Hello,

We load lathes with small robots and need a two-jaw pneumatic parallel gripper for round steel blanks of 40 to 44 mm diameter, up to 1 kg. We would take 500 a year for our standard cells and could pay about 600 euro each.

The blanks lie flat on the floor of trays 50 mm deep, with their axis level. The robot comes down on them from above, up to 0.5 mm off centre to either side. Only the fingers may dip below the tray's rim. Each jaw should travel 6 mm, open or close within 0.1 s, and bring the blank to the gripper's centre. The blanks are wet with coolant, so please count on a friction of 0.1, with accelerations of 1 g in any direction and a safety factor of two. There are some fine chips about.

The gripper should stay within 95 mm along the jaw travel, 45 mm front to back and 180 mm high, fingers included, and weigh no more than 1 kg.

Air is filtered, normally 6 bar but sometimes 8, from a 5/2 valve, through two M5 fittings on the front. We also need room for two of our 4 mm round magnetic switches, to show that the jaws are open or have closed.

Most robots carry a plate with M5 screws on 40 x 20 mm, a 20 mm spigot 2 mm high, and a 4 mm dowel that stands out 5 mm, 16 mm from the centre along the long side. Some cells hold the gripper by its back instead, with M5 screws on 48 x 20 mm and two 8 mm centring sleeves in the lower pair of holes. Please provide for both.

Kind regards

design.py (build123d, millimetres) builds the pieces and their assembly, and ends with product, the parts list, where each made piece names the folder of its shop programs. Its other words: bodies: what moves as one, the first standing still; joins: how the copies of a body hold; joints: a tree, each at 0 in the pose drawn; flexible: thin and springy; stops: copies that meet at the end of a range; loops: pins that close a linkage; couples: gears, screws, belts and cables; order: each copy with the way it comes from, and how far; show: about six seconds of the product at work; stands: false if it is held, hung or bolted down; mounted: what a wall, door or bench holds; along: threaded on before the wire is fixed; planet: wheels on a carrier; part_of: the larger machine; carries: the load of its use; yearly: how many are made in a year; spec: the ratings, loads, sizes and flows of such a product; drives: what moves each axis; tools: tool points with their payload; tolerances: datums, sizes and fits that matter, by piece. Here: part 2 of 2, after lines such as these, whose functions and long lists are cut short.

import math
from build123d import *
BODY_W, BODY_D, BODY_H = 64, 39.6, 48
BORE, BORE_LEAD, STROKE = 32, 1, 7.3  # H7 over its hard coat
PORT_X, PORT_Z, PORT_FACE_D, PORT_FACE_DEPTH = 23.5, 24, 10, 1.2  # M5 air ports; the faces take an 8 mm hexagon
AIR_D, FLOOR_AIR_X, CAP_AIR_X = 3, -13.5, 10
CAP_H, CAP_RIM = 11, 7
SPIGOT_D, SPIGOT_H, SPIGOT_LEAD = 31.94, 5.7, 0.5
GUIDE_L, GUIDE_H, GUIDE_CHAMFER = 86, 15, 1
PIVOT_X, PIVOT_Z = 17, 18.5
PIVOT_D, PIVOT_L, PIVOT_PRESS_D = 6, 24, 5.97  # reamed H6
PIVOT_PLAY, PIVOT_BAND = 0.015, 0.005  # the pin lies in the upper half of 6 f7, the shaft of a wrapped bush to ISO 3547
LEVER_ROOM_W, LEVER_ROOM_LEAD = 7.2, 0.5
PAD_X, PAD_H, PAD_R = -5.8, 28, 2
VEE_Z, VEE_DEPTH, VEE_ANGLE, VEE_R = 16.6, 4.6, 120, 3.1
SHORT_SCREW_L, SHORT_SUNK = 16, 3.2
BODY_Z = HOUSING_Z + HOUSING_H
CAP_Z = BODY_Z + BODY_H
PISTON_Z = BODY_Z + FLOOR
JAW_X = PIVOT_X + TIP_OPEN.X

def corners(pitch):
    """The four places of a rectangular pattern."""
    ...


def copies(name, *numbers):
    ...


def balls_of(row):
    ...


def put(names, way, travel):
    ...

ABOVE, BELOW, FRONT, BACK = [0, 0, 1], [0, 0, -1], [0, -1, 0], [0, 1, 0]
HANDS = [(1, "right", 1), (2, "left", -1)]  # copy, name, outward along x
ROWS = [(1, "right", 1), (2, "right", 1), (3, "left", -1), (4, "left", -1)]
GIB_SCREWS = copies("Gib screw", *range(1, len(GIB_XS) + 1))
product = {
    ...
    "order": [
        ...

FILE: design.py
        put(["@lever drive"], BELOW, 70),  # the housing lies underside up, and the hubs come to rest in their nests
        put(copies("Pivot pin", 1, 2), FRONT, 40),  # pressed to their shoulders
        put(copies("Pivot cover", 1, 4), FRONT, 12),
        put(copies("Pivot cover", 2, 3), BACK, 12),
        put(["Slot cover-1"], BELOW, 20),
        put(copies("Cover screw", 1, 2), BELOW, 25),
        *[step for n, hand, out in HANDS for step in (
            {"group": f"{hand} jaw", "steps": [{"put": [f"Jaw-{n}"]}, put([f"Inner stop-{n}"], [-out, 0, 0], 10), put(copies("Stop screw", 2 * n + 3, 2 * n + 4), [-out, 0, 0], 12)]},
            put([f"@{hand} jaw"], BELOW, 20))],
        *[step for n, _, out in ROWS for step in (
            {"group": f"ball row {n}", "steps": [{"put": [f"Ball cage-{n}"]}, put(balls_of(n), FRONT, 6)]},  # the balls snap in
            put([f"@ball row {n}"], [out, 0, 0], 35))],
        *[step for n, _, out in HANDS for step in (put([f"Outer stop-{n}"], [out, 0, 0], 10), put(copies("Stop screw", 2 * n - 1, 2 * n), [out, 0, 0], 12))],
        put(GIB_SCREWS, BACK, 12),  # each to 0.05 N m, before the rails' compound sets
        {"group": "cylinder", "steps": [{"put": ["Cylinder body-1"]}, put(["Dowel-3"], ABOVE, 15), put(["Rod seal-1"], ABOVE, 55), put(["Rod bush-1"], ABOVE, 55), put(["Lower passage O-ring-1"], BELOW, 10)]},
        put(["@cylinder"], ABOVE, 35),
        put(copies("Housing screw", 1, 2, 3, 4), ABOVE, 65),
        {"group": "piston", "steps": [{"put": ["Piston-1"]}, put(["Magnet-1"], ABOVE, 15), put(["Piston seal-1"], ABOVE, 20), put(["Guide ring-1"], BELOW, 15), put(["Socket O-ring-1"], BELOW, 10)]},
        put(["@piston"], ABOVE, 45),
        put(["Piston bolt-1"], ABOVE, 45),  # 3 N m
        put(["Upper passage O-ring-1"], ABOVE, 10),
        {"group": "cap", "steps": [{"put": ["Cap-1"]}, put(["Passage plug-1"], [1, 0, 0], 10), put(["Cap O-ring-1"], BELOW, 12)]},
        put(["@cap"], ABOVE, 20),
        put(copies("Cap screw", 1, 2, 3, 4), ABOVE, 25),
        put(copies("Centring sleeve", 1, 2, 3, 4), BELOW, 10),
        put(copies("Finger", 1, 2), BELOW, 15),
        put(copies("Long finger screw", 1, 2), BELOW, 75),  # all four finger screws to 3 N m
        *[{"put": [f"Short finger screw-{n}"], "path": [[0, 0, -SHORT_SCREW_L - SHORT_SUNK - 1], [0, -25, 0]]} for n in (1, 2)],
    ],
    "show": [
        {"move": {"piston": STROKE}, "seconds": 1.5},
        {"move": {"piston": 0}, "seconds": 1.5},
        {"move": {"piston": STROKE}, "seconds": 0.6},
        {"move": {"piston": 0}, "seconds": 0.6},
        {"move": {"piston": STROKE}, "seconds": 0.9},
        {"move": {"piston": 0}, "seconds": 0.9},
    ],
    "tolerances": {
        "Pivot pin": {"features": [{"at": [(PIVOT_D - PIVOT_PLAY) / 2, 0, PIVOT_L / 2], "size": [0, PIVOT_BAND], "ra": 0.4}]},
        "Housing": {"features": [{"at": [x, y, PIVOT_Z], "d": PIVOT_PRESS_D, "size": "H6"} for x, y in corners((2 * PIVOT_X, (LEVER_ROOM_W + PIVOT_L) / 2))]},
    },
    "carries": [{"on": ["Finger-1", "Finger-2"], "newtons": 20}],
    "stands": False,
    "mounted": ["Cylinder body-1"],
    "part_of": "industrial robot",
    "spec": {
        "size": [GUIDE_L, BODY_D, CAP_Z + CAP_H],
        "grams": 870,
        "mates": [["Cylinder body-1", "M5"], ["Cap-1", "M5"]],
        "work": [{"drive": "piston", "by": "fluid", "out": f"{hand} jaw", "travel": 6, "newtons": 205, "rated": 452} for _, hand, _ in HANDS],  # 238 N open, 205 N closed, after a fifth lost to friction
        "loads": [
            {"in": "Cylinder body-1", "bar": 8},
            *[{"on": f"Finger-{n}", "newtons": 320, "way": [out, 0, 0], "at": [out * (JAW_X + PAD_X + VEE_DEPTH), 0, VEE_Z]} for n, _, out in HANDS],  # the highest grip: 8 bar, jaws nearly open
        ],
        "flows": [
            {"of": "air", "bar": 8, "in": [PORT_X, 3 - BODY_D / 2, BODY_Z + PORT_Z], "out": [0, 0, CAP_Z - SPIGOT_H - STROKE / 2], "bore": 2},
            {"of": "air", "bar": 8, "in": [-PORT_X, 3 - BODY_D / 2, BODY_Z + PORT_Z], "out": [FLOOR_AIR_X, 0, PISTON_Z - 0.5], "bore": 1},  # the flat recess under the body is 1.15 high but passes as much as the drillings
        ],
    },
}
